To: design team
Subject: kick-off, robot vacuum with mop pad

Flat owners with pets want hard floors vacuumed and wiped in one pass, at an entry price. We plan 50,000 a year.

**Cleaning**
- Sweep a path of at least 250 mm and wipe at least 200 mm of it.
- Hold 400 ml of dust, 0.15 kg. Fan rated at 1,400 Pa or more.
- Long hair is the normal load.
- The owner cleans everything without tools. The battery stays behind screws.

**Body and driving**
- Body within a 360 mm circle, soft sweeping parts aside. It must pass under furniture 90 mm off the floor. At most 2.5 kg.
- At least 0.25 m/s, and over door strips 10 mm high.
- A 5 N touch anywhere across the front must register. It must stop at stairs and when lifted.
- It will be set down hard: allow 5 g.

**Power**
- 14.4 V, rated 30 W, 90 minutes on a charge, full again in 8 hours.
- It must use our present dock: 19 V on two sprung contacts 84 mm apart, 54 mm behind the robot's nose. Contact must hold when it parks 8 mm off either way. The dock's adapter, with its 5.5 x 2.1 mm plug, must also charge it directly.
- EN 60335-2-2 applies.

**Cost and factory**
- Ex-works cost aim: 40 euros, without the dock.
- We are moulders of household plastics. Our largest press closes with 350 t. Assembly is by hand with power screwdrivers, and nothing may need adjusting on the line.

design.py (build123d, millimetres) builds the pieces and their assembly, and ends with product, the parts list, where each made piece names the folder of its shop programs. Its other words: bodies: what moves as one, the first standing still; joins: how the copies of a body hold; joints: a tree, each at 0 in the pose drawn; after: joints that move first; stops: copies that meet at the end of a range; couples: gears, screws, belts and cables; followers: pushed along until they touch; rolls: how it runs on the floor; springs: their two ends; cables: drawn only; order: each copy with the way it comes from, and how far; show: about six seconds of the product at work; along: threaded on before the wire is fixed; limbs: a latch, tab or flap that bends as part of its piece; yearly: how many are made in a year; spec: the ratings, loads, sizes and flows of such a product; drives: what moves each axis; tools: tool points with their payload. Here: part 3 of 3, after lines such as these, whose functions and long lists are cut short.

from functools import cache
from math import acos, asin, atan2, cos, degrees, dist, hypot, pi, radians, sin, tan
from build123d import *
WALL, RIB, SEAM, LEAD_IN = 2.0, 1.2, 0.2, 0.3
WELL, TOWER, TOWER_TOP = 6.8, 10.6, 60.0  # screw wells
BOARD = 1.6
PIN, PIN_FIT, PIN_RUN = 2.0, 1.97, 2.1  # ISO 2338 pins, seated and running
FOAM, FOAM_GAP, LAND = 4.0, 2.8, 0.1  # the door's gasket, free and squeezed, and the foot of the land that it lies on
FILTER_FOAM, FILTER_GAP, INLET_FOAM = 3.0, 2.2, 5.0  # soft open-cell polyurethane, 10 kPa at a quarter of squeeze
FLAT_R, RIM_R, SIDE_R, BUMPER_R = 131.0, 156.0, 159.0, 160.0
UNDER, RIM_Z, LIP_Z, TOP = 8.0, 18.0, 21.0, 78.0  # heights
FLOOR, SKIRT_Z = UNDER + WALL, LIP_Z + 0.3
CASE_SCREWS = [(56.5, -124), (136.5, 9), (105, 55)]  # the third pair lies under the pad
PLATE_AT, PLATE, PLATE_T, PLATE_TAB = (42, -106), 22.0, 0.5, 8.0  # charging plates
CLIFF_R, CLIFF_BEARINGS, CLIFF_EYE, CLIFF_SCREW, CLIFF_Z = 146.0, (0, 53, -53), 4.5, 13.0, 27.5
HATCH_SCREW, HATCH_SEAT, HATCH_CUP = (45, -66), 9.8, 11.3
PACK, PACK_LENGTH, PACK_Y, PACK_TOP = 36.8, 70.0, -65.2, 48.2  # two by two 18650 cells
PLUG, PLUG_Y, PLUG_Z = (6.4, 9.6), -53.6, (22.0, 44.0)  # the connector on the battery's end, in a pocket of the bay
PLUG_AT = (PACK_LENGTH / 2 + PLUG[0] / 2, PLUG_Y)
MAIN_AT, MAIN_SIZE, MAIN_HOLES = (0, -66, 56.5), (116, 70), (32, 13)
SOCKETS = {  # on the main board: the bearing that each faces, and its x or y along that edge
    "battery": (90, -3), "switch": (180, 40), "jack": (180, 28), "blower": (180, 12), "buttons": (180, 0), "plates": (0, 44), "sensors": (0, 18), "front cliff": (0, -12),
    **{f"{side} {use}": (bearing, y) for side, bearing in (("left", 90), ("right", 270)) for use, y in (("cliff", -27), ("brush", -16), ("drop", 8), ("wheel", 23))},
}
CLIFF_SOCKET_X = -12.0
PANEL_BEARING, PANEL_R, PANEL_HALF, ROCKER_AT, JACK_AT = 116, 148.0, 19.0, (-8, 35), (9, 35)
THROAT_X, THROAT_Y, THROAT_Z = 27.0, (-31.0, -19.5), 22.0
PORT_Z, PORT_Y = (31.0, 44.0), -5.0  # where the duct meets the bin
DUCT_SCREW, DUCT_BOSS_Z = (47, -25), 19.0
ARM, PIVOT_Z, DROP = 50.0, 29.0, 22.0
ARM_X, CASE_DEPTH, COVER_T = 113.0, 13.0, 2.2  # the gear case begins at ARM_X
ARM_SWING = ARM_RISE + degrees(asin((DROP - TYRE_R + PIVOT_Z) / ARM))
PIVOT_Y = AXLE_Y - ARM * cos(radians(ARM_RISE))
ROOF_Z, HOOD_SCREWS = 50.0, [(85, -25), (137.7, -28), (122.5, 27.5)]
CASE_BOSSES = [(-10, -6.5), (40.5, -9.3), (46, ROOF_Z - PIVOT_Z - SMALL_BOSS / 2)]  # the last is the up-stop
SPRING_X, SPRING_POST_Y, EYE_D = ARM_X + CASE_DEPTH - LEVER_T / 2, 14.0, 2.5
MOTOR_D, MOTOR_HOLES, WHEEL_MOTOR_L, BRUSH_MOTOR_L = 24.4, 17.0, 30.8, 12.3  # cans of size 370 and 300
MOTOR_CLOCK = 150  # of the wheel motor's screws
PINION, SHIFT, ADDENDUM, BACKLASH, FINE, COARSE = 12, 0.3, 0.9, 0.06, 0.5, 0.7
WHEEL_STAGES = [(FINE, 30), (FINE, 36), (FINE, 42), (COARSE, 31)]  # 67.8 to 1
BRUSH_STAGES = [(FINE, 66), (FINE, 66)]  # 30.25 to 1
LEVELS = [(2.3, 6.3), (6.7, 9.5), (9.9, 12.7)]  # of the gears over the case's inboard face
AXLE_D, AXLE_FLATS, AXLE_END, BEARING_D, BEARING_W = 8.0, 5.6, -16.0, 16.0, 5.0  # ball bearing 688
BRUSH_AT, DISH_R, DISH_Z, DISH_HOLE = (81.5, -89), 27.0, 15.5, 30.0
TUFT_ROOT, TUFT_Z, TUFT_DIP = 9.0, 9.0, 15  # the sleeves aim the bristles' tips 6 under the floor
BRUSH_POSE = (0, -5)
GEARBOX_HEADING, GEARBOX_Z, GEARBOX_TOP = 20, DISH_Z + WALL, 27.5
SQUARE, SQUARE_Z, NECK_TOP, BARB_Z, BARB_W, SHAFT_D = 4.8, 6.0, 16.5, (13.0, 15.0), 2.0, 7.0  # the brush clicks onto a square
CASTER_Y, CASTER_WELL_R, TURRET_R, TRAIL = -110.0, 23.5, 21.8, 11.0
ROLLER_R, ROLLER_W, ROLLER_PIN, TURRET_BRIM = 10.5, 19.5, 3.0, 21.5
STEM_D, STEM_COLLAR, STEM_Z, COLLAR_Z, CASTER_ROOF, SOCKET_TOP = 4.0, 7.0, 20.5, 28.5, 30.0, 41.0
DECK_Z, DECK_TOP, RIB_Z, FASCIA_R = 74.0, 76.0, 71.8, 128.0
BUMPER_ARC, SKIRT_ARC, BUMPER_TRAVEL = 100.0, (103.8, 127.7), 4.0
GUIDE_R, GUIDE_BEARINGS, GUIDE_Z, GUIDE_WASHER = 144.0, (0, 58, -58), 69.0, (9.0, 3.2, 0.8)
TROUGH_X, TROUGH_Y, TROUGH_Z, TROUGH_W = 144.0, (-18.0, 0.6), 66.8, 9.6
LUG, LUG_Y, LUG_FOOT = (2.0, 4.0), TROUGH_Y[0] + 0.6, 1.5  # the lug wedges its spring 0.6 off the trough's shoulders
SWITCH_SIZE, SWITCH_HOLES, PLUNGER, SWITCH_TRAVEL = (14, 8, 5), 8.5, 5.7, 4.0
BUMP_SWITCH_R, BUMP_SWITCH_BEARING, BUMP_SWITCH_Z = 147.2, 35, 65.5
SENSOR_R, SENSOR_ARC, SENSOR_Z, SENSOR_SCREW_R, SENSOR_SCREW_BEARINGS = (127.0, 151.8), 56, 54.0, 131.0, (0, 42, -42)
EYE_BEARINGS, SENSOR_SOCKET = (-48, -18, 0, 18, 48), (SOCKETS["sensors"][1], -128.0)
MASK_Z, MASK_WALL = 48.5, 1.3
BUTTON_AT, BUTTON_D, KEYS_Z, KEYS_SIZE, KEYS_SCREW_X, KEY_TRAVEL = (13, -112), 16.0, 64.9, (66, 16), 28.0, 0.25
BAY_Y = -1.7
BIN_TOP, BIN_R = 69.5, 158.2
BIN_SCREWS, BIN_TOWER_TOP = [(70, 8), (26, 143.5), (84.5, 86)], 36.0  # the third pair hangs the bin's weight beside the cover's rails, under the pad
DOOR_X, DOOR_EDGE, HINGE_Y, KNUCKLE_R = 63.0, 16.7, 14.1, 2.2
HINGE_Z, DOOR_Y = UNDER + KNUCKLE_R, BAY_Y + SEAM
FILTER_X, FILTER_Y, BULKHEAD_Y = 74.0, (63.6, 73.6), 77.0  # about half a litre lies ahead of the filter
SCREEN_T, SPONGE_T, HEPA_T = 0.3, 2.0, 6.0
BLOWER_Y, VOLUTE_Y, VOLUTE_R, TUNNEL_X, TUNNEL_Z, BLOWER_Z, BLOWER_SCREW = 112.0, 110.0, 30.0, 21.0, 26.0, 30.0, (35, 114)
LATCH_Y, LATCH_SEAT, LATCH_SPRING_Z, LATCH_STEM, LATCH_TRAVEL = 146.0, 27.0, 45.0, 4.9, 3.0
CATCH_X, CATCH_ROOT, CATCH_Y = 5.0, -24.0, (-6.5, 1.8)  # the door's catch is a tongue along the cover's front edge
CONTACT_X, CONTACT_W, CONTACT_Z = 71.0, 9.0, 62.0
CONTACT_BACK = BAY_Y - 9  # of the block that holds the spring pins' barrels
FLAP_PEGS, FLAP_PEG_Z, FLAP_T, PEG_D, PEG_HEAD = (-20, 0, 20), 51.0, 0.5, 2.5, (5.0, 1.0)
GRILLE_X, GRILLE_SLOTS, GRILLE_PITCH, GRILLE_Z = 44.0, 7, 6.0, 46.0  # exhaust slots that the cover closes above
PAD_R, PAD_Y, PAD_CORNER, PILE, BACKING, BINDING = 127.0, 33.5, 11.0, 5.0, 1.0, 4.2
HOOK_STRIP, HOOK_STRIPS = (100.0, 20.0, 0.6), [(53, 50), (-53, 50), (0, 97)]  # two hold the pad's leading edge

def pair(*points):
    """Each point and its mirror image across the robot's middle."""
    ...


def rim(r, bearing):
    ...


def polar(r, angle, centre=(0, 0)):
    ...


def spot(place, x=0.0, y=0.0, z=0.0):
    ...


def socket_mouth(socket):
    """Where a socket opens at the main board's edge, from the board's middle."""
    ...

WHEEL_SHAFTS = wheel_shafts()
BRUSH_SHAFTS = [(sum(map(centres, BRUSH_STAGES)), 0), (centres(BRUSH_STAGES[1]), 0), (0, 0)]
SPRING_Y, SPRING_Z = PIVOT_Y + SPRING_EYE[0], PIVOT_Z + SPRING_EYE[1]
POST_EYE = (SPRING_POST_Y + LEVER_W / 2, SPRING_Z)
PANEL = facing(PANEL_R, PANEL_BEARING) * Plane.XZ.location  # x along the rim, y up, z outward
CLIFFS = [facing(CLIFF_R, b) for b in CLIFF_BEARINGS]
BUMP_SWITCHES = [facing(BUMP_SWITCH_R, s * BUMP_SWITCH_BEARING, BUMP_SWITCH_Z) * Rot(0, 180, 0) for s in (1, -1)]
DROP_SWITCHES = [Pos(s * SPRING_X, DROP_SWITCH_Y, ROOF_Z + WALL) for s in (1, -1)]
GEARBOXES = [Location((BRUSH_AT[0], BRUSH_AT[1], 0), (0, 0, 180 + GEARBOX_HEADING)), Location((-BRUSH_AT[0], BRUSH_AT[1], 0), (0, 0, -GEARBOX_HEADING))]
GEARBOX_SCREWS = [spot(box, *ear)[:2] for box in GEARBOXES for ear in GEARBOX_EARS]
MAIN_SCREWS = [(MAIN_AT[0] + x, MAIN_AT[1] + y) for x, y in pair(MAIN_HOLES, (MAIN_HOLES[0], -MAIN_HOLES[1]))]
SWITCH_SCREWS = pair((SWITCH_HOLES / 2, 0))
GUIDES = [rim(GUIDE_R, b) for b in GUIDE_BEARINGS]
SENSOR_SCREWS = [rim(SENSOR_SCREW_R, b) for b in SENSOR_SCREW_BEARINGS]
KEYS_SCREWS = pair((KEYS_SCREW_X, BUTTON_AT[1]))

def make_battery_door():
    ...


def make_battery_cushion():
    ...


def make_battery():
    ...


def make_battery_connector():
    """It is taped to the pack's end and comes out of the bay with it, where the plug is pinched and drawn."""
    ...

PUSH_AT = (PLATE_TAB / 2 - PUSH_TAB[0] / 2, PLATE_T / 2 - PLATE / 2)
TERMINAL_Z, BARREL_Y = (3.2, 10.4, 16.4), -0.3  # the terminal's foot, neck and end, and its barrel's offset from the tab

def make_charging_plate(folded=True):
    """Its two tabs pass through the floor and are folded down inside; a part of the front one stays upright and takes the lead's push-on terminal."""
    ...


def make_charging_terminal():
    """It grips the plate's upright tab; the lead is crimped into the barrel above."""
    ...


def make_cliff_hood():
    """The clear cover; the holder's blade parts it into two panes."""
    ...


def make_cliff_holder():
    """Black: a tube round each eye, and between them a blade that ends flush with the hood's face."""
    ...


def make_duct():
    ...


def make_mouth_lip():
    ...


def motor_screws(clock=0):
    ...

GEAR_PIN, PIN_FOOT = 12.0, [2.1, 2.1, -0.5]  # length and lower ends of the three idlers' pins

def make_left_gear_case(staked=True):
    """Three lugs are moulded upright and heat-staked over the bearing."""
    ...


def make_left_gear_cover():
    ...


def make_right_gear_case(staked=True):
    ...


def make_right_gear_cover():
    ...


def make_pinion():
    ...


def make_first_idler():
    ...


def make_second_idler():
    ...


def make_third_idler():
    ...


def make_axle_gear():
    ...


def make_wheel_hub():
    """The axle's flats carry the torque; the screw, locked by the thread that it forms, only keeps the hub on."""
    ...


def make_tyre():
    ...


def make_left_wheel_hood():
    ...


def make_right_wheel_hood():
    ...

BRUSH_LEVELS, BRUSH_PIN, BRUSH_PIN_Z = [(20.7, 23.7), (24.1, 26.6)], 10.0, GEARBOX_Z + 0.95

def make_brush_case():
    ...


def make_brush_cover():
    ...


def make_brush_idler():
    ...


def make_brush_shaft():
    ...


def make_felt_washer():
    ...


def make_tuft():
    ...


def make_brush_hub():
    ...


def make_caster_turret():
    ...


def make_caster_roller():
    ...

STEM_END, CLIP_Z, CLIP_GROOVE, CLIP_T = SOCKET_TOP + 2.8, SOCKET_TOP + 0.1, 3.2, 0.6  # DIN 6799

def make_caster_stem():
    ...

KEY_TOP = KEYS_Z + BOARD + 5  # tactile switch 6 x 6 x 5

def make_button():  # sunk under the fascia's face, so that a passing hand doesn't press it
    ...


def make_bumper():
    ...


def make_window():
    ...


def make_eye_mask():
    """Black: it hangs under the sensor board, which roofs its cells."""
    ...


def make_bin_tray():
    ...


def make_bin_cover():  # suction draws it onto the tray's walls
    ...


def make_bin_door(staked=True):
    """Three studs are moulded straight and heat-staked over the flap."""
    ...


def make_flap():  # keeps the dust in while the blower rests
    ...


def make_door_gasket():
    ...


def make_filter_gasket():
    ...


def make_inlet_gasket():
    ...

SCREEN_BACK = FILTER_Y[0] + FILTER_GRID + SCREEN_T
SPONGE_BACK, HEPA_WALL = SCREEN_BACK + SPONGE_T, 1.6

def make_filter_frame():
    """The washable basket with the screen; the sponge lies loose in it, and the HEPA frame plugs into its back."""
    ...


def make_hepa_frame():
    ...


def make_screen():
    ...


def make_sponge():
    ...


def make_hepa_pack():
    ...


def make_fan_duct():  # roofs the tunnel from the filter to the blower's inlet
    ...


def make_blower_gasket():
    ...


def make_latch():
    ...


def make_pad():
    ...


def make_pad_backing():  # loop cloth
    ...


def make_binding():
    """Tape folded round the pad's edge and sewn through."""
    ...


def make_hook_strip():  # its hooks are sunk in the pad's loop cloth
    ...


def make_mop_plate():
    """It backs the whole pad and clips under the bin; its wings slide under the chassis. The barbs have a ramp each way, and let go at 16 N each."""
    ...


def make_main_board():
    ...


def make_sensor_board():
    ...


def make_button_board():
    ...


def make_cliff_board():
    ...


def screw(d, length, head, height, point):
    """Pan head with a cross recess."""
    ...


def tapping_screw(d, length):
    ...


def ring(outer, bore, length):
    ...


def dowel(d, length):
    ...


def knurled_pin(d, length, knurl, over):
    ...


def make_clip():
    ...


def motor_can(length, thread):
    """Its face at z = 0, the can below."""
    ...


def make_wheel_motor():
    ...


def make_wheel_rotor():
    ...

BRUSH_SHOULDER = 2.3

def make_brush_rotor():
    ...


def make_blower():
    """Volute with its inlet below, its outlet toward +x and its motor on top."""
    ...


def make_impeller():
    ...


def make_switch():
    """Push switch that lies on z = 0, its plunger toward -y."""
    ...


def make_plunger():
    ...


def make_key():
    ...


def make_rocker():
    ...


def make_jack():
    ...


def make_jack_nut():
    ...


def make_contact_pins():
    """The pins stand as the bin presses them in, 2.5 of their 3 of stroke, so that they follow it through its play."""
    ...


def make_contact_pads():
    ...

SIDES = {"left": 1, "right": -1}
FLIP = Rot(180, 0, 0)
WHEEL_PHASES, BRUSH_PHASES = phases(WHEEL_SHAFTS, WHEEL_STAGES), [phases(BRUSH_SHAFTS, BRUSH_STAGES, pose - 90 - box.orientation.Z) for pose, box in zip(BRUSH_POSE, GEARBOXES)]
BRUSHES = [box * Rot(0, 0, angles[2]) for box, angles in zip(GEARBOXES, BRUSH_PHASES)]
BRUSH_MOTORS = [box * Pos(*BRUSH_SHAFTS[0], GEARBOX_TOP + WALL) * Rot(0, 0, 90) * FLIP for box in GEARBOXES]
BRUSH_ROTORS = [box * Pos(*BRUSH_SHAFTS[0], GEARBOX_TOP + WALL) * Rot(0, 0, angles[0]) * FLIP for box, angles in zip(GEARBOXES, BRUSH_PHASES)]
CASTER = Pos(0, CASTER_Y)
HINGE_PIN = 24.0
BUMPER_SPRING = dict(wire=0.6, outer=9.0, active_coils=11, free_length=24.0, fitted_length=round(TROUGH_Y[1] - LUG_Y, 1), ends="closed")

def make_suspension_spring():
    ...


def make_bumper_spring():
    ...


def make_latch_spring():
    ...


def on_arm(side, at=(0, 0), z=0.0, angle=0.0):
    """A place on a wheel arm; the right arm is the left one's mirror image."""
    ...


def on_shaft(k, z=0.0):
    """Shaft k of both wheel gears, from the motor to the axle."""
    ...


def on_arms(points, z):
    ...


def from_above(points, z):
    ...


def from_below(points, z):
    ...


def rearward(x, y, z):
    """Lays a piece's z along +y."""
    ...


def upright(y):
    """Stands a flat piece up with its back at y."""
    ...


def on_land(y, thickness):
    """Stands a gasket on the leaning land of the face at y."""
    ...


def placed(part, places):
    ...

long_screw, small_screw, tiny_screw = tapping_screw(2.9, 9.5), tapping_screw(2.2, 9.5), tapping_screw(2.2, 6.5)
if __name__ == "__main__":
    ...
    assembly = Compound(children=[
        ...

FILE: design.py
        *placed(long_screw, from_below(pair(*CASE_SCREWS), TOWER_TOP)),  # Case screw
        Location() * make_battery_door(),  # Battery door-1
        *placed(tiny_screw, from_below(pair(HATCH_SCREW), HATCH_SEAT)),  # Door screw
        Pos(0, PACK_Y, FLOOR) * make_battery_cushion(),  # Battery cushion-1
        Pos(0, PACK_Y, PACK_TOP - PACK / 2) * make_battery(),  # Battery-1
        Location() * make_battery_connector(),  # Battery connector-1
        *placed(make_charging_plate(), from_above(pair(PLATE_AT), UNDER - PLATE_T)),  # Charging plate
        *placed(make_charging_terminal(), from_above(pair(PLATE_AT), UNDER - PLATE_T)),  # Charging terminal
        *placed(make_cliff_hood(), CLIFFS),  # Cliff hood
        *placed(make_cliff_holder(), CLIFFS),  # Cliff holder
        *placed(make_cliff_board(), [c * Pos(0, 0, CLIFF_Z) for c in CLIFFS]),  # Cliff board
        *placed(small_screw, [c * Pos(CLIFF_SCREW, 0, CLIFF_Z + BOARD) for c in CLIFFS]),  # Cliff screw
        Location() * make_duct(),  # Suction duct-1
        Location() * make_mouth_lip(),  # Mouth lip-1
        *placed(long_screw, from_above(pair(DUCT_SCREW), DUCT_BOSS_Z + WALL)),  # Duct screw
        Pos(*MAIN_AT) * make_main_board(),  # Main board-1
        *placed(tiny_screw, from_above(MAIN_SCREWS, MAIN_AT[2] + BOARD)),  # Board screw
        PANEL * Pos(*ROCKER_AT, -0.3) * Rot(0, 0, 90) * make_rocker(),  # Power switch-1
        PANEL * Pos(*JACK_AT, -0.3) * make_jack(),  # Charging socket-1
        PANEL * Pos(*JACK_AT, -6.2) * Rot(0, 0, 30) * make_jack_nut(),  # Socket nut-1
        Pos(CONTACT_X, 0) * make_contact_pins(),  # Contact pins-1
        on_arm(1) * make_left_gear_case(),  # Left gear case-1
        on_arm(-1) * make_right_gear_case(),  # Right gear case-1
        on_arm(1) * make_left_gear_cover(),  # Left gear cover-1
        on_arm(-1) * make_right_gear_cover(),  # Right gear cover-1
        *placed(small_screw, on_arms(CASE_BOSSES, CASE_DEPTH + COVER_T)),  # Cover screw
        *placed(make_wheel_motor(), [on_arm(s, angle=MOTOR_CLOCK) * Rot(0, 0, 90 + 90 * s) for s in SIDES.values()]),  # Wheel motor
        *placed(make_wheel_rotor(), on_shaft(0)),  # Wheel rotor
        *placed(screw(3, 4, 5.6, 2.4, (0.35, 0.36)), on_arms(motor_screws(MOTOR_CLOCK), WALL)),  # Wheel motor screw
        *placed(make_pinion(), on_shaft(0, LEVELS[1][0] - 0.2) + [rotor * Pos(0, 0, BRUSH_SHOULDER) for rotor in BRUSH_ROTORS]),  # Pinion
        *placed(make_first_idler(), on_shaft(1)),  # First idler
        *placed(make_second_idler(), on_shaft(2)),  # Second idler
        *placed(make_third_idler(), on_shaft(3)),  # Third idler
        *placed(dowel(PIN, GEAR_PIN), [on_arm(s, p, z) for s in SIDES.values() for p, z in zip(WHEEL_SHAFTS[1:4], PIN_FOOT)]),  # Gear pin
        *placed(make_axle_gear(), on_shaft(4)),  # Axle gear
        *placed(ring(BEARING_D, 10.7, BEARING_W), on_shaft(4, -BEARING_W)),  # Bearing outer ring
        *placed(ring(10.6, AXLE_D, BEARING_W), on_shaft(4, -BEARING_W)),  # Bearing inner ring
        *placed(make_wheel_hub(), on_shaft(4)),  # Wheel hub
        *placed(make_tyre(), on_shaft(4)),  # Tyre
        *placed(long_screw, [p * FLIP for p in on_shaft(4, AXLE_END - WALL)]),  # Hub screw
        Location() * make_left_wheel_hood(),  # Left wheel hood-1
        Location() * make_right_wheel_hood(),  # Right wheel hood-1
        *placed(long_screw, from_above(pair(*HOOD_SCREWS), PIVOT_Z + WALL)),  # Hood screw
        *placed(make_suspension_spring(), [rearward(x, y, SPRING_Z) for x, y in pair((SPRING_X, SPRING_Y))]),  # Suspension spring
        *placed(make_switch(), DROP_SWITCHES + BUMP_SWITCHES),  # Switch
        *placed(make_plunger(), DROP_SWITCHES + BUMP_SWITCHES),  # Switch plunger
        *placed(small_screw, [s * Pos(*p, SWITCH_SIZE[2]) for s in DROP_SWITCHES + BUMP_SWITCHES for p in SWITCH_SCREWS]),  # Switch screw
        *placed(make_brush_case(), GEARBOXES),  # Brush case
        *placed(make_brush_cover(), GEARBOXES),  # Brush cover
        *placed(long_screw, from_above(GEARBOX_SCREWS, GEARBOX_TOP + WALL)),  # Gearbox screw
        *placed(motor_can(BRUSH_MOTOR_L, 2), BRUSH_MOTORS),  # Brush motor
        *placed(make_brush_rotor(), BRUSH_ROTORS),  # Brush rotor
        *placed(screw(2, 4, 4, 1.6, (0.25, 0.24)), [m * Pos(*p, WALL) for m in BRUSH_MOTORS for p in motor_screws()]),  # Brush motor screw
        *placed(make_brush_idler(), [box * Pos(*BRUSH_SHAFTS[1]) * Rot(0, 0, a[1]) for box, a in zip(GEARBOXES, BRUSH_PHASES)]),  # Brush idler
        *placed(dowel(PIN, BRUSH_PIN), [box * Pos(*BRUSH_SHAFTS[1], BRUSH_PIN_Z) for box in GEARBOXES]),  # Idler pin
        *placed(make_brush_shaft(), BRUSHES),  # Brush shaft
        *placed(make_felt_washer(), from_above(pair(BRUSH_AT), NECK_TOP)),  # Felt washer
        *placed(make_brush_hub(), BRUSHES),  # Brush hub
        *placed(make_tuft(), [b * Rot(0, 0, a) for b in BRUSHES for a in (0, 120, 240)]),  # Tuft
        CASTER * make_caster_turret(),  # Caster turret-1
        CASTER * make_caster_stem(),  # Caster stem-1
        CASTER * Pos(0, 0, CLIP_Z) * make_clip(),  # Caster clip-1
        CASTER * Location((0, TRAIL, ROLLER_R), (0, 90, 0)) * make_caster_roller(),  # Caster roller-1
        CASTER * Location((-15, TRAIL, ROLLER_R), (0, 90, 0)) * knurled_pin(ROLLER_PIN, 30, 4.5, ROLLER_PIN + 0.04),  # Roller pin-1
        Location() * make_bumper(),  # Bumper-1
        Location() * make_window(),  # Infrared window-1
        *placed(ring(*GUIDE_WASHER), from_below(GUIDES, GUIDE_Z - 0.2)),  # Guide washer
        *placed(ring(7, 3.2, 0.5), from_below([(0, LATCH_Y)], LATCH_SEAT)),  # Washer
        *placed(tiny_screw, from_below(GUIDES, GUIDE_Z - 0.2 - GUIDE_WASHER[2]) + from_below([(0, LATCH_Y)], LATCH_SEAT - 0.5)),  # Guide screw
        *placed(make_bumper_spring(), [rearward(x, y, TROUGH_Z + BUMPER_SPRING["outer"] / 2 + 0.1) for x, y in pair((TROUGH_X, LUG_Y))]),  # Bumper spring
        Pos(0, 0, SENSOR_Z) * make_sensor_board(),  # Sensor board-1
        Location() * make_eye_mask(),  # Eye mask-1
        *placed(tapping_screw(2.9, 13), from_below(SENSOR_SCREWS, MASK_Z)),  # Sensor screw
        Pos(0, BUTTON_AT[1], KEYS_Z) * make_button_board(),  # Button board-1
        *placed(tiny_screw, from_below(KEYS_SCREWS, KEYS_Z)),  # Button screw
        *placed(make_key(), from_above(pair(BUTTON_AT), KEYS_Z + BOARD)),  # Key
        *placed(dowel(3.5, 3), from_above(pair(BUTTON_AT), KEY_TOP - 3)),  # Key plunger
        *placed(make_button(), from_above(pair(BUTTON_AT), 0)),  # Button
        Location() * make_bin_tray(),  # Bin tray-1
        Location() * make_bin_cover(),  # Bin cover-1
        *placed(long_screw, from_below(pair(*BIN_SCREWS), BIN_TOWER_TOP)),  # Bin screw
        Location() * make_bin_door(),  # Bin door-1
        *placed(knurled_pin(PIN, HINGE_PIN, HINGE_PIN / 2, PIN + 0.06), [Location((s * (DOOR_X - 6.8), HINGE_Y, HINGE_Z), (0, s * 90, 0)) for s in SIDES.values()]),  # Hinge pin
        upright(DOOR_Y + WALL + FLAP_T) * make_flap(),  # Flap-1
        upright(DOOR_Y) * make_inlet_gasket(),  # Inlet gasket-1
        on_land(DOOR_Y + WALL, FOAM) * make_door_gasket(),  # Door gasket-1
        Location() * make_filter_frame(),  # Filter frame-1
        upright(SCREEN_BACK) * make_screen(),  # Screen-1
        upright(SPONGE_BACK) * make_sponge(),  # Sponge-1
        Location() * make_hepa_frame(),  # HEPA frame-1
        upright(SPONGE_BACK + HEPA_T) * make_hepa_pack(),  # HEPA pack-1
        on_land(FILTER_Y[1], FILTER_FOAM) * make_filter_gasket(),  # Filter gasket-1
        Location() * make_fan_duct(),  # Fan duct-1
        Pos(0, BLOWER_Y, TUNNEL_Z + WALL) * make_blower_gasket(),  # Blower gasket-1
        Pos(0, BLOWER_Y, BLOWER_Z) * make_blower(),  # Blower-1
        Pos(0, BLOWER_Y, BLOWER_Z) * make_impeller(),  # Impeller-1
        *placed(tapping_screw(2.9, 13), from_above(pair(BLOWER_SCREW), BLOWER_Z + WALL)),  # Blower screw
        Pos(CONTACT_X, 0) * make_contact_pads(),  # Contact pads-1
        Location() * make_latch(),  # Latch-1
        Pos(0, LATCH_Y, LATCH_SEAT + WALL) * make_latch_spring(),  # Latch spring-1
        Location() * make_mop_plate(),  # Mop plate-1
        *placed(make_hook_strip(), from_above(HOOK_STRIPS, PILE + BACKING)),  # Hook strip
        Location() * make_pad(),  # Mop pad-1
        Pos(0, 0, PILE) * make_pad_backing(),  # Pad backing-1
        Location() * make_binding(),  # Pad binding-1
    ])


# ================================================================ product
X, Y, Z = (1, 0, 0), (0, 1, 0), (0, 0, 1)
FRONT, DOWN = (0, -1, 0), (0, 0, -1)
BLACK, GLOSS, GREY = "#38383d plastic", "#1c1c20 plastic", "#45454b plastic"


def made(name, material, finish, **more):
    return {name: {"folder": name.lower().replace(" ", "_"), "material": material, "finish": finish, **more}}


def bought(name, what, **more):
    return {name: {"bought": what, **more}}


def copies(name, *numbers):
    return [f"{name}-{n}" for n in numbers]


def span(name, first, last):
    return copies(name, *range(first, last + 1))


def put(what, way=None, travel=30, **more):
    return {"put": [what] if isinstance(what, str) else what, **({"from": way, "travel": travel} if way else {}), **more}


def hinge(name, on, at, axis, **more):
    return {"name": name, "type": "hinge", "on": on, "moves": name, "at": at, "axis": axis, **more}


def slide(name, on, at, axis, travel, **more):
    return {"name": name, "type": "slide", "on": on, "moves": name, "at": at, "axis": axis, "range": [0, travel], **more}


def face_threads(d, pitch):
    return [{"male": False, "d": d, "pitch": pitch, "from": [*p, 0], "to": [*p, -3]} for p in motor_screws()]


WHEEL_MOTOR, BRUSH_MOTOR = "DC motor 370, 12 V 3 W 5800 rpm, D-cut shaft, with Hall encoder", "DC motor 300, 12 V 1 W 4900 rpm, D-cut shaft"
BLOWER = "blower fan with brushless motor 14.4 V 15 W, 1600 Pa, with driver, PWM input and speed output"
SWITCH, KEY = "microswitch 30 V 0.1 A with sprung plunger, 4 mm travel, switching at 0.8", "tactile switch 6 x 6 x 5, 12 V 50 mA, 3.5 N"
pieces = {
    **made("Chassis", "ABS", BLACK), **made("Top shell", "ABS", BLACK), **made("Fascia", "ABS", GLOSS), **made("Button", "ABS", "#9a9ca2 plastic"),
    **made("Battery door", "ABS", BLACK), **made("Battery cushion", "foam", "black foam"), **made("Charging plate", "steel DC01", "nickel", set=True),
    **made("Cliff hood", "PC", "clear"), **made("Cliff holder", "ABS", GLOSS), **made("Suction duct", "ABS", BLACK), **made("Mouth lip", "TPE", GREY),
    **made("Left gear case", "ABS", GLOSS, set=True), **made("Right gear case", "ABS", GLOSS, set=True), **made("Left gear cover", "acetal (POM)", GLOSS), **made("Right gear cover", "acetal (POM)", GLOSS),

    **made("Left wheel hood", "ABS", GLOSS), **made("Right wheel hood", "ABS", GLOSS), **made("Pinion", "PA6", "#e6dfc8 plastic"),
    **made("First idler", "acetal (POM)", "white plastic"), **made("Second idler", "PA6", "#e6dfc8 plastic"), **made("Third idler", "acetal (POM)", "white plastic"),
    **made("Axle gear", "PA6-GF30", "#e6dfc8 plastic"), **made("Wheel hub", "ABS", GLOSS), **made("Tyre", "TPU", GREY),
    **made("Suspension spring", "spring steel", "steel"), **made("Bumper spring", "spring steel", "steel"), **made("Latch spring", "spring steel", "steel"),
    **made("Brush case", "acetal (POM)", GLOSS), **made("Brush cover", "acetal (POM)", GLOSS), **made("Brush idler", "acetal (POM)", "white plastic"), **made("Brush shaft", "PA6", "#e6dfc8 plastic"),
    **made("Felt washer", "felt", "black felt"), **made("Brush hub", "acetal (POM)", BLACK),
    **made("Caster turret", "ABS", GLOSS), **made("Caster roller", "acetal (POM)", GREY), **made("Caster stem", "cold-heading steel C10C", "zinc steel"),
    **made("Bumper", "ABS", BLACK), **made("Infrared window", "PC", "#14080c plastic"), **made("Eye mask", "ABS", BLACK),
    **made("Bin tray", "ABS", BLACK), **made("Bin cover", "ABS", BLACK), **made("Bin door", "ABS", BLACK, set=True), **made("Latch", "ABS", GREY),
    **made("Flap", "silicone", "grey rubber", flexible=True), **made("Inlet gasket", "foam", "black foam"), **made("Blower gasket", "foam", "black foam"),
    **made("Door gasket", "foam", "black foam"), **made("Filter gasket", "foam", "black foam"), **made("Filter frame", "ABS", GREY), **made("HEPA frame", "ABS", GREY), **made("Sponge", "foam", "black foam"), **made("Fan duct", "ABS", BLACK),
    **made("Mop plate", "ABS", BLACK), **made("Mop pad", "fabric", "#c4d6f8 fabric"), **made("Pad backing", "fabric", "white fabric"),
    **made("Main board", "FR4", "green"), **made("Sensor board", "FR4", "green"), **made("Button board", "FR4", "green"), **made("Cliff board", "FR4", "black"),
    **bought("Battery", "lithium-ion battery pack 4S1P 14.4 V 3200 mAh with protection board and thermistor", finish="#2d62c8 plastic", grams=200),
    **bought("Battery connector", "latching wire-to-wire connector, 3 poles, 3 A", finish="black plastic", grams=1.5),
    **bought("Charging terminal", "push-on crimp terminal for a tab of 2.8 x 0.5", finish="steel", grams=0.3),
    **bought("Wheel motor", WHEEL_MOTOR, finish="zinc steel", grams=57, threads=face_threads(3, 0.5)), **bought("Wheel rotor", WHEEL_MOTOR, finish="steel", grams=3),
    **bought("Brush motor", BRUSH_MOTOR, finish="zinc steel", grams=22, threads=face_threads(2, 0.4)), **bought("Brush rotor", BRUSH_MOTOR, finish="steel", grams=0.4),
    **bought("Blower", BLOWER, finish="black plastic", grams=100), **bought("Impeller", BLOWER, finish="white plastic", grams=30),
    **bought("Switch", SWITCH, finish="black plastic", grams=1.5), **bought("Switch plunger", SWITCH, finish="red plastic", grams=0.1),
    **bought("Key", KEY, finish="steel", grams=0.3), **bought("Key plunger", KEY, finish="black plastic", grams=0.05),
    **bought("Power switch", "SWITCH rocker", finish="black plastic"), **bought("Charging socket", "JACK 5.5x2.1"), **bought("Socket nut", "ISO4035 M8x1"),
    **bought("Contact pins", "spring contact connector, 4 poles, 2 A, 3 mm stroke", finish="black plastic", grams=1), **bought("Contact pads", "pad connector for spring contacts, 4 poles, 2 A", finish="black plastic", grams=0.5),
    **bought("Bearing outer ring", "BEARING 688"), **bought("Bearing inner ring", "BEARING 688"),
    **bought("Gear pin", "ISO2338 2x12"), **bought("Idler pin", "ISO2338 2x10"), **bought("Caster clip", "DIN6799 3.2"), **bought("Washer", "ISO7089 M3"),
    **bought("Guide washer", "wide washer 3.2 x 9 x 0.8", finish="zinc steel", material="mild steel S235", grams=0.35),  # ISO 7093
    **bought("Hinge pin", "knurled pin 2 x 24", finish="steel", material="stainless steel 304", grams=0.6), **bought("Roller pin", "knurled pin 3 x 30", finish="steel", material="stainless steel 304", grams=1.7),
    **bought("Tuft", "tuft of nylon bristles 0.2, 57 long", finish=BLACK, material="PA6", grams=0.3, flexible=True),
    **bought("Screen", "nylon filter mesh", finish="white fabric", material="fabric", grams=1), **bought("HEPA pack", "pleated HEPA filter pack 141 x 54 x 6", finish="white fabric", grams=9),
    **bought("Hook strip", "self-adhesive hook tape 20 wide", finish="black fabric", material="fabric", grams=1.2), **bought("Pad binding", "polyester binding tape 14 wide", finish="#b4cbf6 fabric", material="fabric", grams=2),
    **bought("Wheel motor screw", "ISO7045 M3x4"), **bought("Brush motor screw", "ISO7045 M2x4"),  # set with thread lock; a motor's face takes 2 mm of screw at most
    **{f"{use} screw": {"bought": "TAPPING 2.9x13"} for use in ("Blower", "Sensor")},
    **{f"{use} screw": {"bought": "TAPPING 2.9x9.5"} for use in ("Duct", "Hub", "Hood", "Gearbox")},
    **{f"{use} screw": {"bought": "TAPPING 2.9x9.5", "finish": "blackened steel"} for use in ("Case", "Bin")},
    **{f"{use} screw": {"bought": "TAPPING 2.2x9.5"} for use in ("Cliff", "Cover", "Switch")},
    **{f"{use} screw": {"bought": "TAPPING 2.2x6.5"} for use in ("Door", "Guide", "Button", "Board")},
}

FILTER, BASKET = ["HEPA frame-1", "HEPA pack-1", "Filter gasket-1"], ["Filter frame-1", "Screen-1"]
PAD = ["Mop pad-1", "Pad backing-1", "Pad binding-1"]
BIN_OUT, FILTER_OUT, BASKET_OFF = 170, 65, 20
BIN_DRAWN = {"latch": LATCH_TRAVEL, "bin": BIN_OUT}
bodies = {
    "frame": ["Chassis-1"],
    "caster": ["Caster turret-1", "Caster stem-1", "Caster clip-1", "Roller pin-1"], "caster roller": ["Caster roller-1"],
    "bumper": ["Bumper-1", "Infrared window-1", *span("Guide washer", 1, 3), *span("Guide screw", 1, 3)],
    "bin": ["Bin tray-1", "Bin cover-1", "Fan duct-1", "Blower gasket-1", "Blower-1", "Contact pads-1", "Latch spring-1", "Mop plate-1", *span("Bin screw", 1, 6), *span("Hinge pin", 1, 2), *span("Blower screw", 1, 2), *span("Hook strip", 1, 3)],
    "impeller": ["Impeller-1"], "bin door": ["Bin door-1", "Flap-1", "Inlet gasket-1", "Door gasket-1"], "latch": ["Latch-1", "Washer-1", "Guide screw-4"], "pad": PAD,
    "filter": FILTER, "basket": BASKET, "sponge": ["Sponge-1"],
}
joints = [
    hinge("caster", "frame", (0, CASTER_Y, CASTER_ROOF), Z), hinge("caster roller", "caster", (0, CASTER_Y + TRAIL, ROLLER_R), X),
    slide("bumper", "frame", (0, -GUIDE_R, DECK_Z), Y, BUMPER_TRAVEL),  # it also floats 2 to each side in its slots, and the switch on that side trips after 1.2
    slide("bin", "frame", (0, 50, BIN_TOP), Y, BIN_OUT, comes_out=True, after={"latch": LATCH_TRAVEL}),
    slide("latch", "bin", (0, LATCH_Y, LATCH_SEAT), DOWN, LATCH_TRAVEL),
    hinge("impeller", "bin", (0, BLOWER_Y, BLOWER_Z + 20), Z),
    hinge("bin door", "bin", (0, HINGE_Y, HINGE_Z), X, range=[0, 98], lifted=True, after={**BIN_DRAWN, "door catch": 5}, holds_by=["Bin door-1", "Bin cover-1"]),  # its gasket presses it against the cover's catch
    slide("filter", "bin", (0, sum(FILTER_Y) / 2, 40), Z, FILTER_OUT, comes_out=True, holds_by=["Filter gasket-1", "Bin tray-1"], after=BIN_DRAWN),
    slide("basket", "filter", (0, SPONGE_BACK, 40), FRONT, BASKET_OFF, comes_out=True, after={**BIN_DRAWN, "filter": FILTER_OUT}),
    slide("sponge", "basket", (0, SCREEN_BACK, 40), Y, 10, comes_out=True, after={**BIN_DRAWN, "filter": FILTER_OUT, "basket": BASKET_OFF}),
    slide("pad", "bin", (0, 75, UNDER), DOWN, 10, loose=True),  # it clings to the hook strips and peels off
]
joins = [
    ["Fascia-1", "Top shell-1", "glue"], ["Infrared window-1", "Bumper-1", "glue"], ["Battery cushion-1", "Battery door-1", "glue"], ["Power switch-1", "Chassis-1", "snap"],
    ["Battery connector-1", "Battery-1", "glue"], ["Door gasket-1", "Bin door-1", "glue"], ["Filter gasket-1", "HEPA frame-1", "glue"], ["Screen-1", "Filter frame-1", "glue"],
    ["Caster stem-1", "Caster turret-1", "press"], ["Roller pin-1", "Caster turret-1", "press"],
    ["Bin door-1", "Flap-1", "stake"], ["Inlet gasket-1", "Bin door-1", "glue"], ["Blower gasket-1", "Fan duct-1", "glue"], ["HEPA pack-1", "HEPA frame-1", "glue"],
    ["Mop pad-1", "Pad backing-1", "sew"], ["Pad binding-1", "Mop pad-1", "sew"], ["Mop plate-1", "Bin tray-1", "snap"], *[[strip, "Mop plate-1", "glue"] for strip in span("Hook strip", 1, 3)],
]
stops = [
    {"joint": "filter", "at": 0, "between": ["HEPA frame-1", "Bin tray-1"]},
    {"joint": "basket", "at": 0, "between": ["Filter frame-1", "HEPA frame-1"]}, {"joint": "sponge", "at": 0, "between": ["Sponge-1", "Screen-1"]},
    {"joint": "bumper", "at": 0, "between": ["Bumper-1", "Top shell-1"]}, {"joint": "bumper", "at": BUMPER_TRAVEL, "between": ["Bumper-1", "Top shell-1"]},
    {"joint": "latch", "at": 0, "between": ["Washer-1", "Bin tray-1"]}, {"joint": "latch", "at": LATCH_TRAVEL, "between": ["Latch-1", "Bin cover-1"]},
]
springs = [{"copy": "Latch spring-1", "from": ["bin", (0, LATCH_Y, LATCH_SEAT + WALL)], "to": ["latch", (0, LATCH_Y, LATCH_SPRING_Z)]}]
drives = [{"joint": "impeller", "by": ["Blower-1", "Impeller-1"], "rated": 0.007, "peak": 0.015, "speed": 90000}]
couples, followers, units, fitted = [], [], [], []

for (side, s), n in zip(SIDES.items(), (1, 2)):
    Side, outward, inward, box = side.title(), (s, 0, 0), (-s, 0, 0), GEARBOXES[n - 1]
    case, cover, hood = f"{Side} gear case-1", f"{Side} gear cover-1", f"{Side} wheel hood-1"
    one = lambda name, more=0: f"{name}-{n + more}"
    two, three = (lambda name, more=0: span(name, 2 * n - 1 + more, 2 * n + more)), (lambda name: span(name, 3 * n - 2, 3 * n))

    # Wheel: motor, four spur stages and axle on an arm that a spring presses down
    arm, wheel, drop = f"{side} arm", f"{side} wheel", f"{side} drop switch"
    shafts = [f"{side} wheel rotor", f"{side} first idler", f"{side} second idler", f"{side} third idler", wheel]
    gears = [one(name) for name in ("Pinion", "First idler", "Second idler", "Third idler", "Axle gear")]
    bodies[arm] = [case, cover, one("Wheel motor"), one("Bearing outer ring"), *three("Cover screw"), *three("Gear pin"), *two("Wheel motor screw")]
    bodies.update({shaft: [gear] for shaft, gear in zip(shafts, gears)})
    bodies[shafts[0]].append(one("Wheel rotor"))
    bodies[wheel] += [one("Bearing inner ring"), one("Wheel hub"), one("Tyre"), one("Hub screw")]
    bodies[drop] = [one("Switch plunger")]
    joints += [hinge(arm, "frame", (s * ARM_X, PIVOT_Y, PIVOT_Z), (-1, 0, 0), range=[0, round(ARM_SWING, 1)], lifted=True), *[hinge(shaft, arm, spot(on_arm(s, p, 8)), X) for shaft, p in zip(shafts, WHEEL_SHAFTS)]]
    joints.append(slide(drop, "frame", spot(DROP_SWITCHES[n - 1], z=SWITCH_SIZE[2] / 2), Y, SWITCH_TRAVEL))
    couples += [{"follows": shafts[k], "drive": shafts[k + 1], "ratio": -WHEEL_STAGES[k][1] / PINION, "between": gears[k:k + 2]} for k in (3, 2, 1, 0)]
    followers.append({"joint": drop, "between": [one("Switch plunger"), case], "toward": -1})
    stops += [{"joint": arm, "at": 0, "between": [cover, hood]}, {"joint": arm, "at": round(ARM_SWING, 1), "between": [case, hood]}]
    springs.append({"copy": one("Suspension spring"), "from": [arm, (s * SPRING_X, SPRING_Y, SPRING_Z)], "to": ["frame", (s * SPRING_X, *POST_EYE)]})
    drives.append({"joint": wheel, "by": [one("Wheel motor"), one("Wheel rotor")], "rated": 0.15, "peak": 0.5, "speed": 510})
    joins += [[gears[0], one("Wheel rotor"), "press"], [one("Bearing outer ring"), case, "press"], [case, one("Bearing outer ring"), "stake"], [one("Bearing inner ring"), gears[4], "press"], [one("Tyre"), one("Wheel hub"), "overmould"], *[[pin, case, "press"] for pin in three("Gear pin")]]
    units.append({"group": f"{side} wheel", "steps": [put(one("Wheel hub")), put(one("Tyre"), inward)]})  # the tyre is moulded onto the hub
    units.append({"group": arm, "steps": [
        put(case), put([one("Bearing outer ring"), one("Bearing inner ring")], inward), put([one("Wheel motor"), one("Wheel rotor")], inward, 45), put(two("Wheel motor screw"), outward),
        put(three("Gear pin"), outward), *[put(gears[k], outward, 35) for k in (0, 4, 3, 1, 2)], put(cover, outward), put(three("Cover screw"), outward),
        put(f"@{side} wheel", inward, 45), put(one("Hub screw"), inward)]})
    fitted += [put(f"@{arm}", Z, 80), put(hood, Z, 60), put(copies("Hood screw", n, n + 2, n + 4), Z), put([one("Switch"), one("Switch plunger")], Z), put(two("Switch screw"), Z), put(one("Suspension spring"), Z)]

    # Side brush: motor and two spur stages
    brush = f"{side} brush"
    shafts = [f"{brush} rotor", f"{brush} idler", brush]
    gears = [one("Pinion", 2), one("Brush idler"), one("Brush shaft")]
    bodies.update({shafts[0]: [gears[0], one("Brush rotor")], shafts[1]: [gears[1]], brush: [gears[2], one("Felt washer"), one("Brush hub"), *three("Tuft")]})
    joints += [hinge(shaft, "frame", spot(box, *p, BRUSH_LEVELS[0][1]), (0, 0, -s)) for shaft, p in zip(shafts, BRUSH_SHAFTS)]
    couples += [{"follows": shafts[k], "drive": shafts[k + 1], "ratio": -BRUSH_STAGES[k][1] / PINION, "between": gears[k:k + 2]} for k in (1, 0)]
    drives.append({"joint": brush, "by": [one("Brush motor"), one("Brush rotor")], "rated": 0.03, "peak": 0.1, "speed": 960})
    joins += [[gears[0], one("Brush rotor"), "press"], [one("Idler pin"), one("Brush case"), "press"], [one("Brush hub"), gears[2], "snap"], [one("Felt washer"), gears[2], "press"], *[[tuft, one("Brush hub"), "overmould"] for tuft in three("Tuft")]]  # the felt is only stretched over the shaft
    units.append({"group": f"{brush} motor", "steps": [put(one("Brush cover")), put([one("Brush motor"), one("Brush rotor")], Z), put(two("Brush motor screw"), DOWN), put(gears[0], DOWN)]})
    units.append({"group": f"{brush} drive", "steps": [put(one("Brush case")), put(one("Idler pin"), Z), put(gears[2], Z), put(one("Felt washer"), DOWN), put(gears[1], Z), put(f"@{brush} motor", Z)]})
    units.append({"group": brush, "steps": [put(one("Brush hub")), *[put(tuft, (*polar(1, BRUSH_POSE[n - 1] - 90 + 120 * k), -tan(radians(TUFT_DIP))), 15) for k, tuft in enumerate(three("Tuft"))]]})  # the hub is moulded round the tufts
    fitted += [put(f"@{brush} drive", Z, 70), put(three("Gearbox screw"), Z)]

    # Bumper spring and switch, button, charging plate, hinge pin
    bump, button, trough_z = f"{side} bumper switch", ("start button", "home button")[n - 1], TROUGH_Z + BUMPER_SPRING["outer"] / 2 + 0.1
    bodies.update({bump: [one("Switch plunger", 2)], button: [one("Button"), one("Key plunger")]})
    joints += [slide(bump, "frame", spot(BUMP_SWITCHES[n - 1], z=SWITCH_SIZE[2] / 2), (*rim(-1, s * BUMP_SWITCH_BEARING), 0), SWITCH_TRAVEL), slide(button, "frame", (s * BUTTON_AT[0], BUTTON_AT[1], KEY_TOP), DOWN, KEY_TRAVEL, holds_by="hand")]  # the key's own spring lifts the button
    followers.append({"joint": bump, "between": [one("Switch plunger", 2), "Bumper-1"], "toward": -1})
    springs.append({"copy": one("Bumper spring"), "from": ["bumper", (s * TROUGH_X, LUG_Y, trough_z)], "to": ["frame", (s * TROUGH_X, TROUGH_Y[1], trough_z)]})
    joins += [[one("Key"), "Button board-1", "solder"], [one("Charging plate"), "Chassis-1", "stake"], [one("Charging terminal"), one("Charging plate"), "press"], [one("Hinge pin"), "Bin tray-1", "press"]]  # the plate's tabs are folded over

order = [
    *units,
    {"group": "caster", "steps": [put("Caster turret-1"), put("Caster stem-1", Z), put("Caster roller-1", DOWN), put("Roller pin-1", X, 40)]},
    {"group": "keys", "steps": [put("Button board-1"), put(["Key-1", "Key plunger-1"], Z), put(["Key-2", "Key plunger-2"], Z)]},
    {"group": "bumper", "steps": [put("Bumper-1"), put("Infrared window-1", Y)]},
    {"group": "top", "steps": [
        put("Top shell-1"), put("Fascia-1", Z), put(span("Bumper spring", 1, 2), Z), put("@bumper", Z, 70), put(span("Guide washer", 1, 3), DOWN), put(span("Guide screw", 1, 3), DOWN),
        *[put([f"Switch-{n}", f"Switch plunger-{n}"], path=[(*rim(-3, s * BUMP_SWITCH_BEARING), 0), (0, 0, -50)]) for n, s in ((3, 1), (4, -1))], put(span("Switch screw", 5, 8), DOWN),
        put(span("Button", 1, 2), DOWN), put("@keys", DOWN), put(span("Button screw", 1, 2), DOWN), put("Sensor board-1", DOWN, 40), put("Eye mask-1", DOWN, 40), put(span("Sensor screw", 1, 3), DOWN)]},
    {"group": "battery", "steps": [put("Battery-1"), put("Battery connector-1", X)]},
    {"group": "battery door", "steps": [put("Battery door-1"), put("Battery cushion-1", Z)]},
    {"group": "bin door", "steps": [put("Bin door-1"), put("Flap-1", Y), put("Door gasket-1", Y), put("Inlet gasket-1", FRONT)]},
    {"group": "HEPA", "steps": [put(FILTER[0]), *[put(layer, Y) for layer in FILTER[1:]]]},
    {"group": "filter", "steps": [put(BASKET[0]), put(BASKET[1], Y), put("Sponge-1", Y), put("@HEPA", Y)]},
    {"group": "mop plate", "steps": [put("Mop plate-1"), put(span("Hook strip", 1, 3), DOWN)]},
    {"group": "pad", "steps": [put(PAD[0]), put(PAD[1], Z), put(PAD[2], in_place="wound")]},  # the tape is folded round the edge as it is sewn
    {"group": "bin", "steps": [
        put("Bin tray-1"), put("Fan duct-1", Z, 50), put("Blower gasket-1", Z, 50), put(["Blower-1", "Impeller-1"], Z, 50), put(span("Blower screw", 1, 2), Z, 50), put("Contact pads-1", Z),
        put("@bin door", FRONT, 40), put("Hinge pin-1", X), put("Hinge pin-2", (-1, 0, 0)), put("Latch spring-1", Z, 50), put("Bin cover-1", Z), put(span("Bin screw", 1, 6), DOWN, 70),
        put("Latch-1", Z, 60), put("Washer-1", DOWN), put("Guide screw-4", DOWN), put("@filter", Z, 70)]},
    put("Chassis-1"), put(span("Charging plate", 1, 2), DOWN), put(span("Charging terminal", 1, 2), Z), put(span("Cliff hood", 1, 3), Z), put(span("Cliff holder", 1, 3), Z), put(span("Cliff board", 1, 3), Z), put(span("Cliff screw", 1, 3), Z),
    put("Mouth lip-1", Z), put("Suction duct-1", Z, 70), put(span("Duct screw", 1, 2), Z), put("@caster", DOWN, 45), put("Caster clip-1", (-1, 0, 0), 10),
    put("Power switch-1", (*rim(1, PANEL_BEARING), 0)), put("Charging socket-1", (*rim(1, PANEL_BEARING), 0)), put("Socket nut-1", path=[(*rim(-12, PANEL_BEARING), 0), (0, 0, 60)]), put("Contact pins-1", Z),
    *fitted, put("Main board-1", Z), put(span("Board screw", 1, 4), Z), put("@bin", Y, BIN_OUT), put("@top", Z, 70), put(span("Case screw", 1, 6), DOWN, 70),
    put("@battery", DOWN, 50), put("@battery door", DOWN), put(span("Door screw", 1, 2), DOWN), put("@left brush", DOWN), put("@right brush", DOWN), put("@mop plate", DOWN), put("@pad", DOWN),
]

SOCKET_Z = MAIN_AT[2] + BOARD + 2.4


def lead(d, start, *way, end, colours=("red", "black"), across=None):
    """Strands side by side between two ends, each (body, point, the way that it leaves there), through points on the last one's body."""
    points, on = [Vector(p) for p in (start[1], *way, end[1])], [start[0]] + [end[0]] * (len(way) + 1)
    runs = [Vector(start[2]), *[((b - a).normalized() + (c - b).normalized()).normalized() for a, b, c in zip(points, points[1:], points[2:])], -Vector(end[2])]
    sides = [Vector(across) if across else runs[-1].cross(Vector(Z))]
    for run in runs[-2::-1]:
        sides.insert(0, (sides[0] - run * sides[0].dot(run)).normalized())
    return [{"d": d, "finish": f"{colour} rubber", "through": [[body, tuple(p + side * d * (k - (len(colours) - 1) / 2)), tuple(run)] for body, p, side, run in zip(on, points, sides, runs)]}
            for k, colour in enumerate(colours)]


def plug(socket):
    x, y = socket_mouth(socket)
    return ("frame", (MAIN_AT[0] + x, MAIN_AT[1] + y, SOCKET_Z), (*rim(1, SOCKETS[socket][0]), 0))


def cliff_plug(k):
    return ("frame", spot(CLIFFS[k], CLIFF_SOCKET_X, 0, CLIFF_Z + BOARD + 4.5), Z)


def plate_terminal(side):
    return ("frame", (side * PLATE_AT[0] + PUSH_AT[0], PLATE_AT[1] + PUSH_AT[1] + BARREL_Y, UNDER - PLATE_T + TERMINAL_Z[2]), Z)


INWARD = (*rim(-1, PANEL_BEARING), 0)

# Rails
#   Battery, 14.4 V, 3 A peak: cells > connector on the pack > fuse 3.15 A > main switch > wheel bridges, brush switches, blower, converter. The main switch cuts every drive.
#   Charge, 19 V, 0.6 A: socket or dock plates > diodes > resettable fuse 0.75 A > CN3704 charger > battery side of the main switch, 0.5 A to 16.8 V.
#     The charger lives on this rail and reads the pack's thermistor itself, so it wakes a flat pack without the controller.
#   Logic, 3.3 V, 0.6 A, from the AP63203: controller, gyro, radio, encoders, and the pulsed feed of the infrared emitters.
# Drives and sensors: driver or input, and cable
#   Wheel motors, 0.59 A peak: one DRV8870 each, pulsed down to 12 V and limited to that current; their Hall encoders: controller inputs; 6 cores to "wheel".
#   Brush motors, 0.3 A peak: one AO3400 each, pulsed down to 12 V, with flyback diode and shunt; 2 cores to "brush", on JST EH plugs, which no other lead has. The right socket is poled the other way, so both brushes sweep inward.
#   Blower, 1.05 A: its own driver, with PWM input and speed output; 4 cores to "blower", through the bin's spring contacts.
#     Their supply has a resettable fuse of 1.5 A and an FDS9435A, which is off until the controller senses the bin's load; 1k in the PWM line and a diode in the speed line guard the controller.
#   Drop switches, which halt every drive: controller inputs; 2 cores to "drop". Cliff sensors: analogue inputs; 3 cores to "cliff".
#   Obstacle eyes, dock receiver and bumper switches: sensor board; 12 cores, flat, to "sensors". Keys: button board; 4 cores, flat, to "buttons".
# The leads to the top shell are 160 and 200 long and lie in loops, so that they are plugged in with the top lifted by 150; the battery's has 55 of slack, so that it is unplugged outside the bay.
SIGNALS = ("red", "white", "black")
cables = [
    *lead(1.6, ("frame", (PACK_LENGTH / 2 + 0.9, PACK_Y - 3.5, 42), DOWN), (36, -68.7, 25), (36, -66.5, 18.2), (36.4, -60.8, 15.6), (37.4, -55.5, 17.6), end=("frame", (*PLUG_AT, PLUG_Z[0]), DOWN), colours=SIGNALS, across=Y),
    *lead(1.6, ("frame", (*PLUG_AT, PLUG_Z[1]), Z), (39.6, PLUG_Y, 50.6), (46, PLUG_Y, 53.6), (52.6, PLUG_Y, 48), (54, -54, 29), (60, -56, 21), (67, -59, 29), (70, -65, 51), (65.5, -68.4, 59), end=plug("battery"), colours=SIGNALS),
    *lead(1.4, ("frame", spot(PANEL, ROCKER_AT[0], ROCKER_AT[1] + 3.5, -17.4), INWARD), (106, 44, 44), (94, 41, 54), (87.3, 28, 57), (86.6, 12, 56), (85.4, -8, 54), (74, -21, 53), (50, -22, 58), end=plug("switch")),
    *lead(1.2, ("frame", spot(PANEL, *JACK_AT, -13.3), INWARD), (104, 64, 41), (94, 55, 52), (88.4, 38, 61), (86.8, 16, 61), (85, -6, 60), (72, -17, 58), (40, -19, 60), end=plug("jack")),
    *lead(1.2, ("frame", (CONTACT_X, CONTACT_BACK, CONTACT_Z + 2.2), FRONT), (63, -18.5, 64.2), (44, -16, 64), (22, -19, 62), end=plug("blower"), colours=SIGNALS),
    *lead(1.2, ("bin", (CONTACT_X + 3.8, BAY_Y + 3.8, CONTACT_Z + 2.2), Y), (75.3, 10, 64), (77.5, 28, 64), (81.6, 49, 64), (82, 76, 63), (66, 100, 60), (38, 110, 54), end=("bin", (16, BLOWER_Y, 53), X)),
    *lead(1, ("frame", (0, BUTTON_AT[1] + KEYS_SIZE[1] / 2 - 1, KEYS_Z + BOARD + 2), Y), (-3, -75, 68), (-24, -38, 67), (-48, -22, 64), (-66, -18, 59), (-66, -17, 51), (-48, -16, 50), (-22, -14, 54), (-5, -18, 59), end=plug("buttons"), colours=("grey",) * 4),
    *lead(1.2, ("frame", (*SENSOR_SOCKET, SENSOR_Z - 2.4), Y), (13, -118, 50), (-6, -113, 48.5), (-38, -113, 48.5), (-52, -113, 50), (-53, -113, 58), (-38, -113, 59.5), (-6, -113, 59.5), (13, -110, 60), end=plug("sensors"), colours=("grey",) * 4),
    *lead(1, cliff_plug(0), (-12, -139, 40), (-12, -122, 43), (-12, -108, 53), (-12, -106, 58.5), end=plug("front cliff"), colours=SIGNALS),
    *lead(1.2, plate_terminal(1), (44.4, -121, 36), (44, -115, 53), end=plug("plates"), colours=["red"]),
    *lead(1.2, plate_terminal(-1), (-37, -122, 33), (-26, -122, 38), (28, -121, 40), (41, -113, 55), end=plug("plates"), colours=["black"]),
]
for (side, s), n in zip(SIDES.items(), (1, 2)):
    turn = s * BUMP_SWITCH_BEARING
    motor, inward = spot(BRUSH_MOTORS[n - 1], z=-BRUSH_MOTOR_L), (*rim(-1, turn), 0)
    cables += [
        *lead(1.4, (f"{side} arm", spot(on_arm(s, polar(8.6, MOTOR_CLOCK - 90), -WHEEL_MOTOR_L - 6)), (-s, 0, 0)), (s * 64, -38, 38), (s * 72, -27.5, 43), (s * 81, -34, 53), (s * 72, -42.5, 60), end=plug(f"{side} wheel"), colours=SIGNALS),
        *lead(1.2, ("frame", (motor[0] + s * 8, *motor[1:]), Z), (s * 60, -100, 49), (s * 70, -92, 53), (s * 67, -83.5, 59), end=plug(f"{side} brush")),
        *lead(1, ("frame", spot(DROP_SWITCHES[n - 1], -s * SWITCH_SIZE[0] / 2, 0, SWITCH_SIZE[2] / 2), (-s, 0, 0)), (s * 100, -43, 56), (s * 80, -56, 59.5), end=plug(f"{side} drop")),
        *lead(1, cliff_plug(n), (s * 102, -88, 44), (s * 80, -91, 57), end=plug(f"{side} cliff"), colours=SIGNALS),
        *lead(1, ("frame", spot(BUMP_SWITCHES[n - 1], 0, SWITCH_SIZE[1] / 2, SWITCH_SIZE[2] / 2), inward), (*rim(126, turn), 63), (*rim(120.5, turn), 57.3), end=("frame", (*rim(SENSOR_R[0] + 1, turn), SENSOR_Z - 2.4), inward)),
    ]

product = {
    "name": "Robot vacuum with mop pad",
    "yearly": 50000,
    "pieces": pieces, "bodies": bodies, "joins": joins, "joints": joints, "stops": stops, "couples": couples, "followers": followers, "springs": springs, "drives": drives, "cables": cables, "order": order,
    "limbs": [
        {"name": "door catch", "of": "Bin cover-1", "box": [[CATCH_ROOT, CATCH_Y[0] - 1, BIN_TOP - 2], [CATCH_X + 0.5, CATCH_Y[1] + 0.5, BIN_TOP + 3]], "at": [CATCH_ROOT, sum(CATCH_Y) / 2, BIN_TOP + WALL / 2], "axis": FRONT, "range": [0, 5], "after": BIN_DRAWN},
        {"name": "flap", "of": "Flap-1", "box": [[-THROAT_X - 4, PORT_Z[0] - 4, -1], [THROAT_X + 4, FLAP_PEG_Z - 4, 1.5]], "at": [0, DOOR_Y + WALL + FLAP_T, FLAP_PEG_Z - 4], "axis": [1, 0, 0], "range": [0, 60]},
    ],
    "rolls": {"along": FRONT, "wheels": [["left wheel", "Tyre-1"], ["right wheel", "Tyre-2"], ["caster roller", "Caster roller-1"]]},
    "tools": [{"on": "Bin tray-1", "at": [0, 32, 35], "payload_kg": 0.15}],  # a full bin
    "show": [
        {"move": {"start button": KEY_TRAVEL}, "seconds": 0.3}, {"move": {"start button": 0, "flap": 50, "impeller": 720}, "seconds": 0.3},
        {"move": {"roll": 450, "left brush": 1800, "right brush": 1800, "impeller": 7920}, "seconds": 2.4, "steady": True},
        {"move": {"roll": 454, "bumper": BUMPER_TRAVEL, "left brush": 2000, "right brush": 2000, "impeller": 8640}, "seconds": 0.3},
        {"move": {"roll": 330, "bumper": 0, "caster": 180, "left brush": 2880, "right brush": 2880, "impeller": 12240}, "seconds": 1.2},
        {"move": {"latch": LATCH_TRAVEL, "flap": 0}, "seconds": 0.4}, {"move": {"bin": 110}, "seconds": 1}, {"move": {"bin": 0}, "seconds": 0.8}, {"move": {"latch": 0}, "seconds": 0.3},
    ],
    "spec": {
        "size": [2 * BUMPER_R, 2 * BUMPER_R, TOP], "volts": 14.4, "watts": 30, "run_hours": 1.5,
        "grams": 2000,
        "flows": [{"of": "air", "in": [0, -27, FLOOR + 2], "out": [GRILLE_X + 2 * GRILLE_PITCH, 143, GRILLE_Z + 10], "open": {"flap": 60}, "bore": 2}],
    },
}
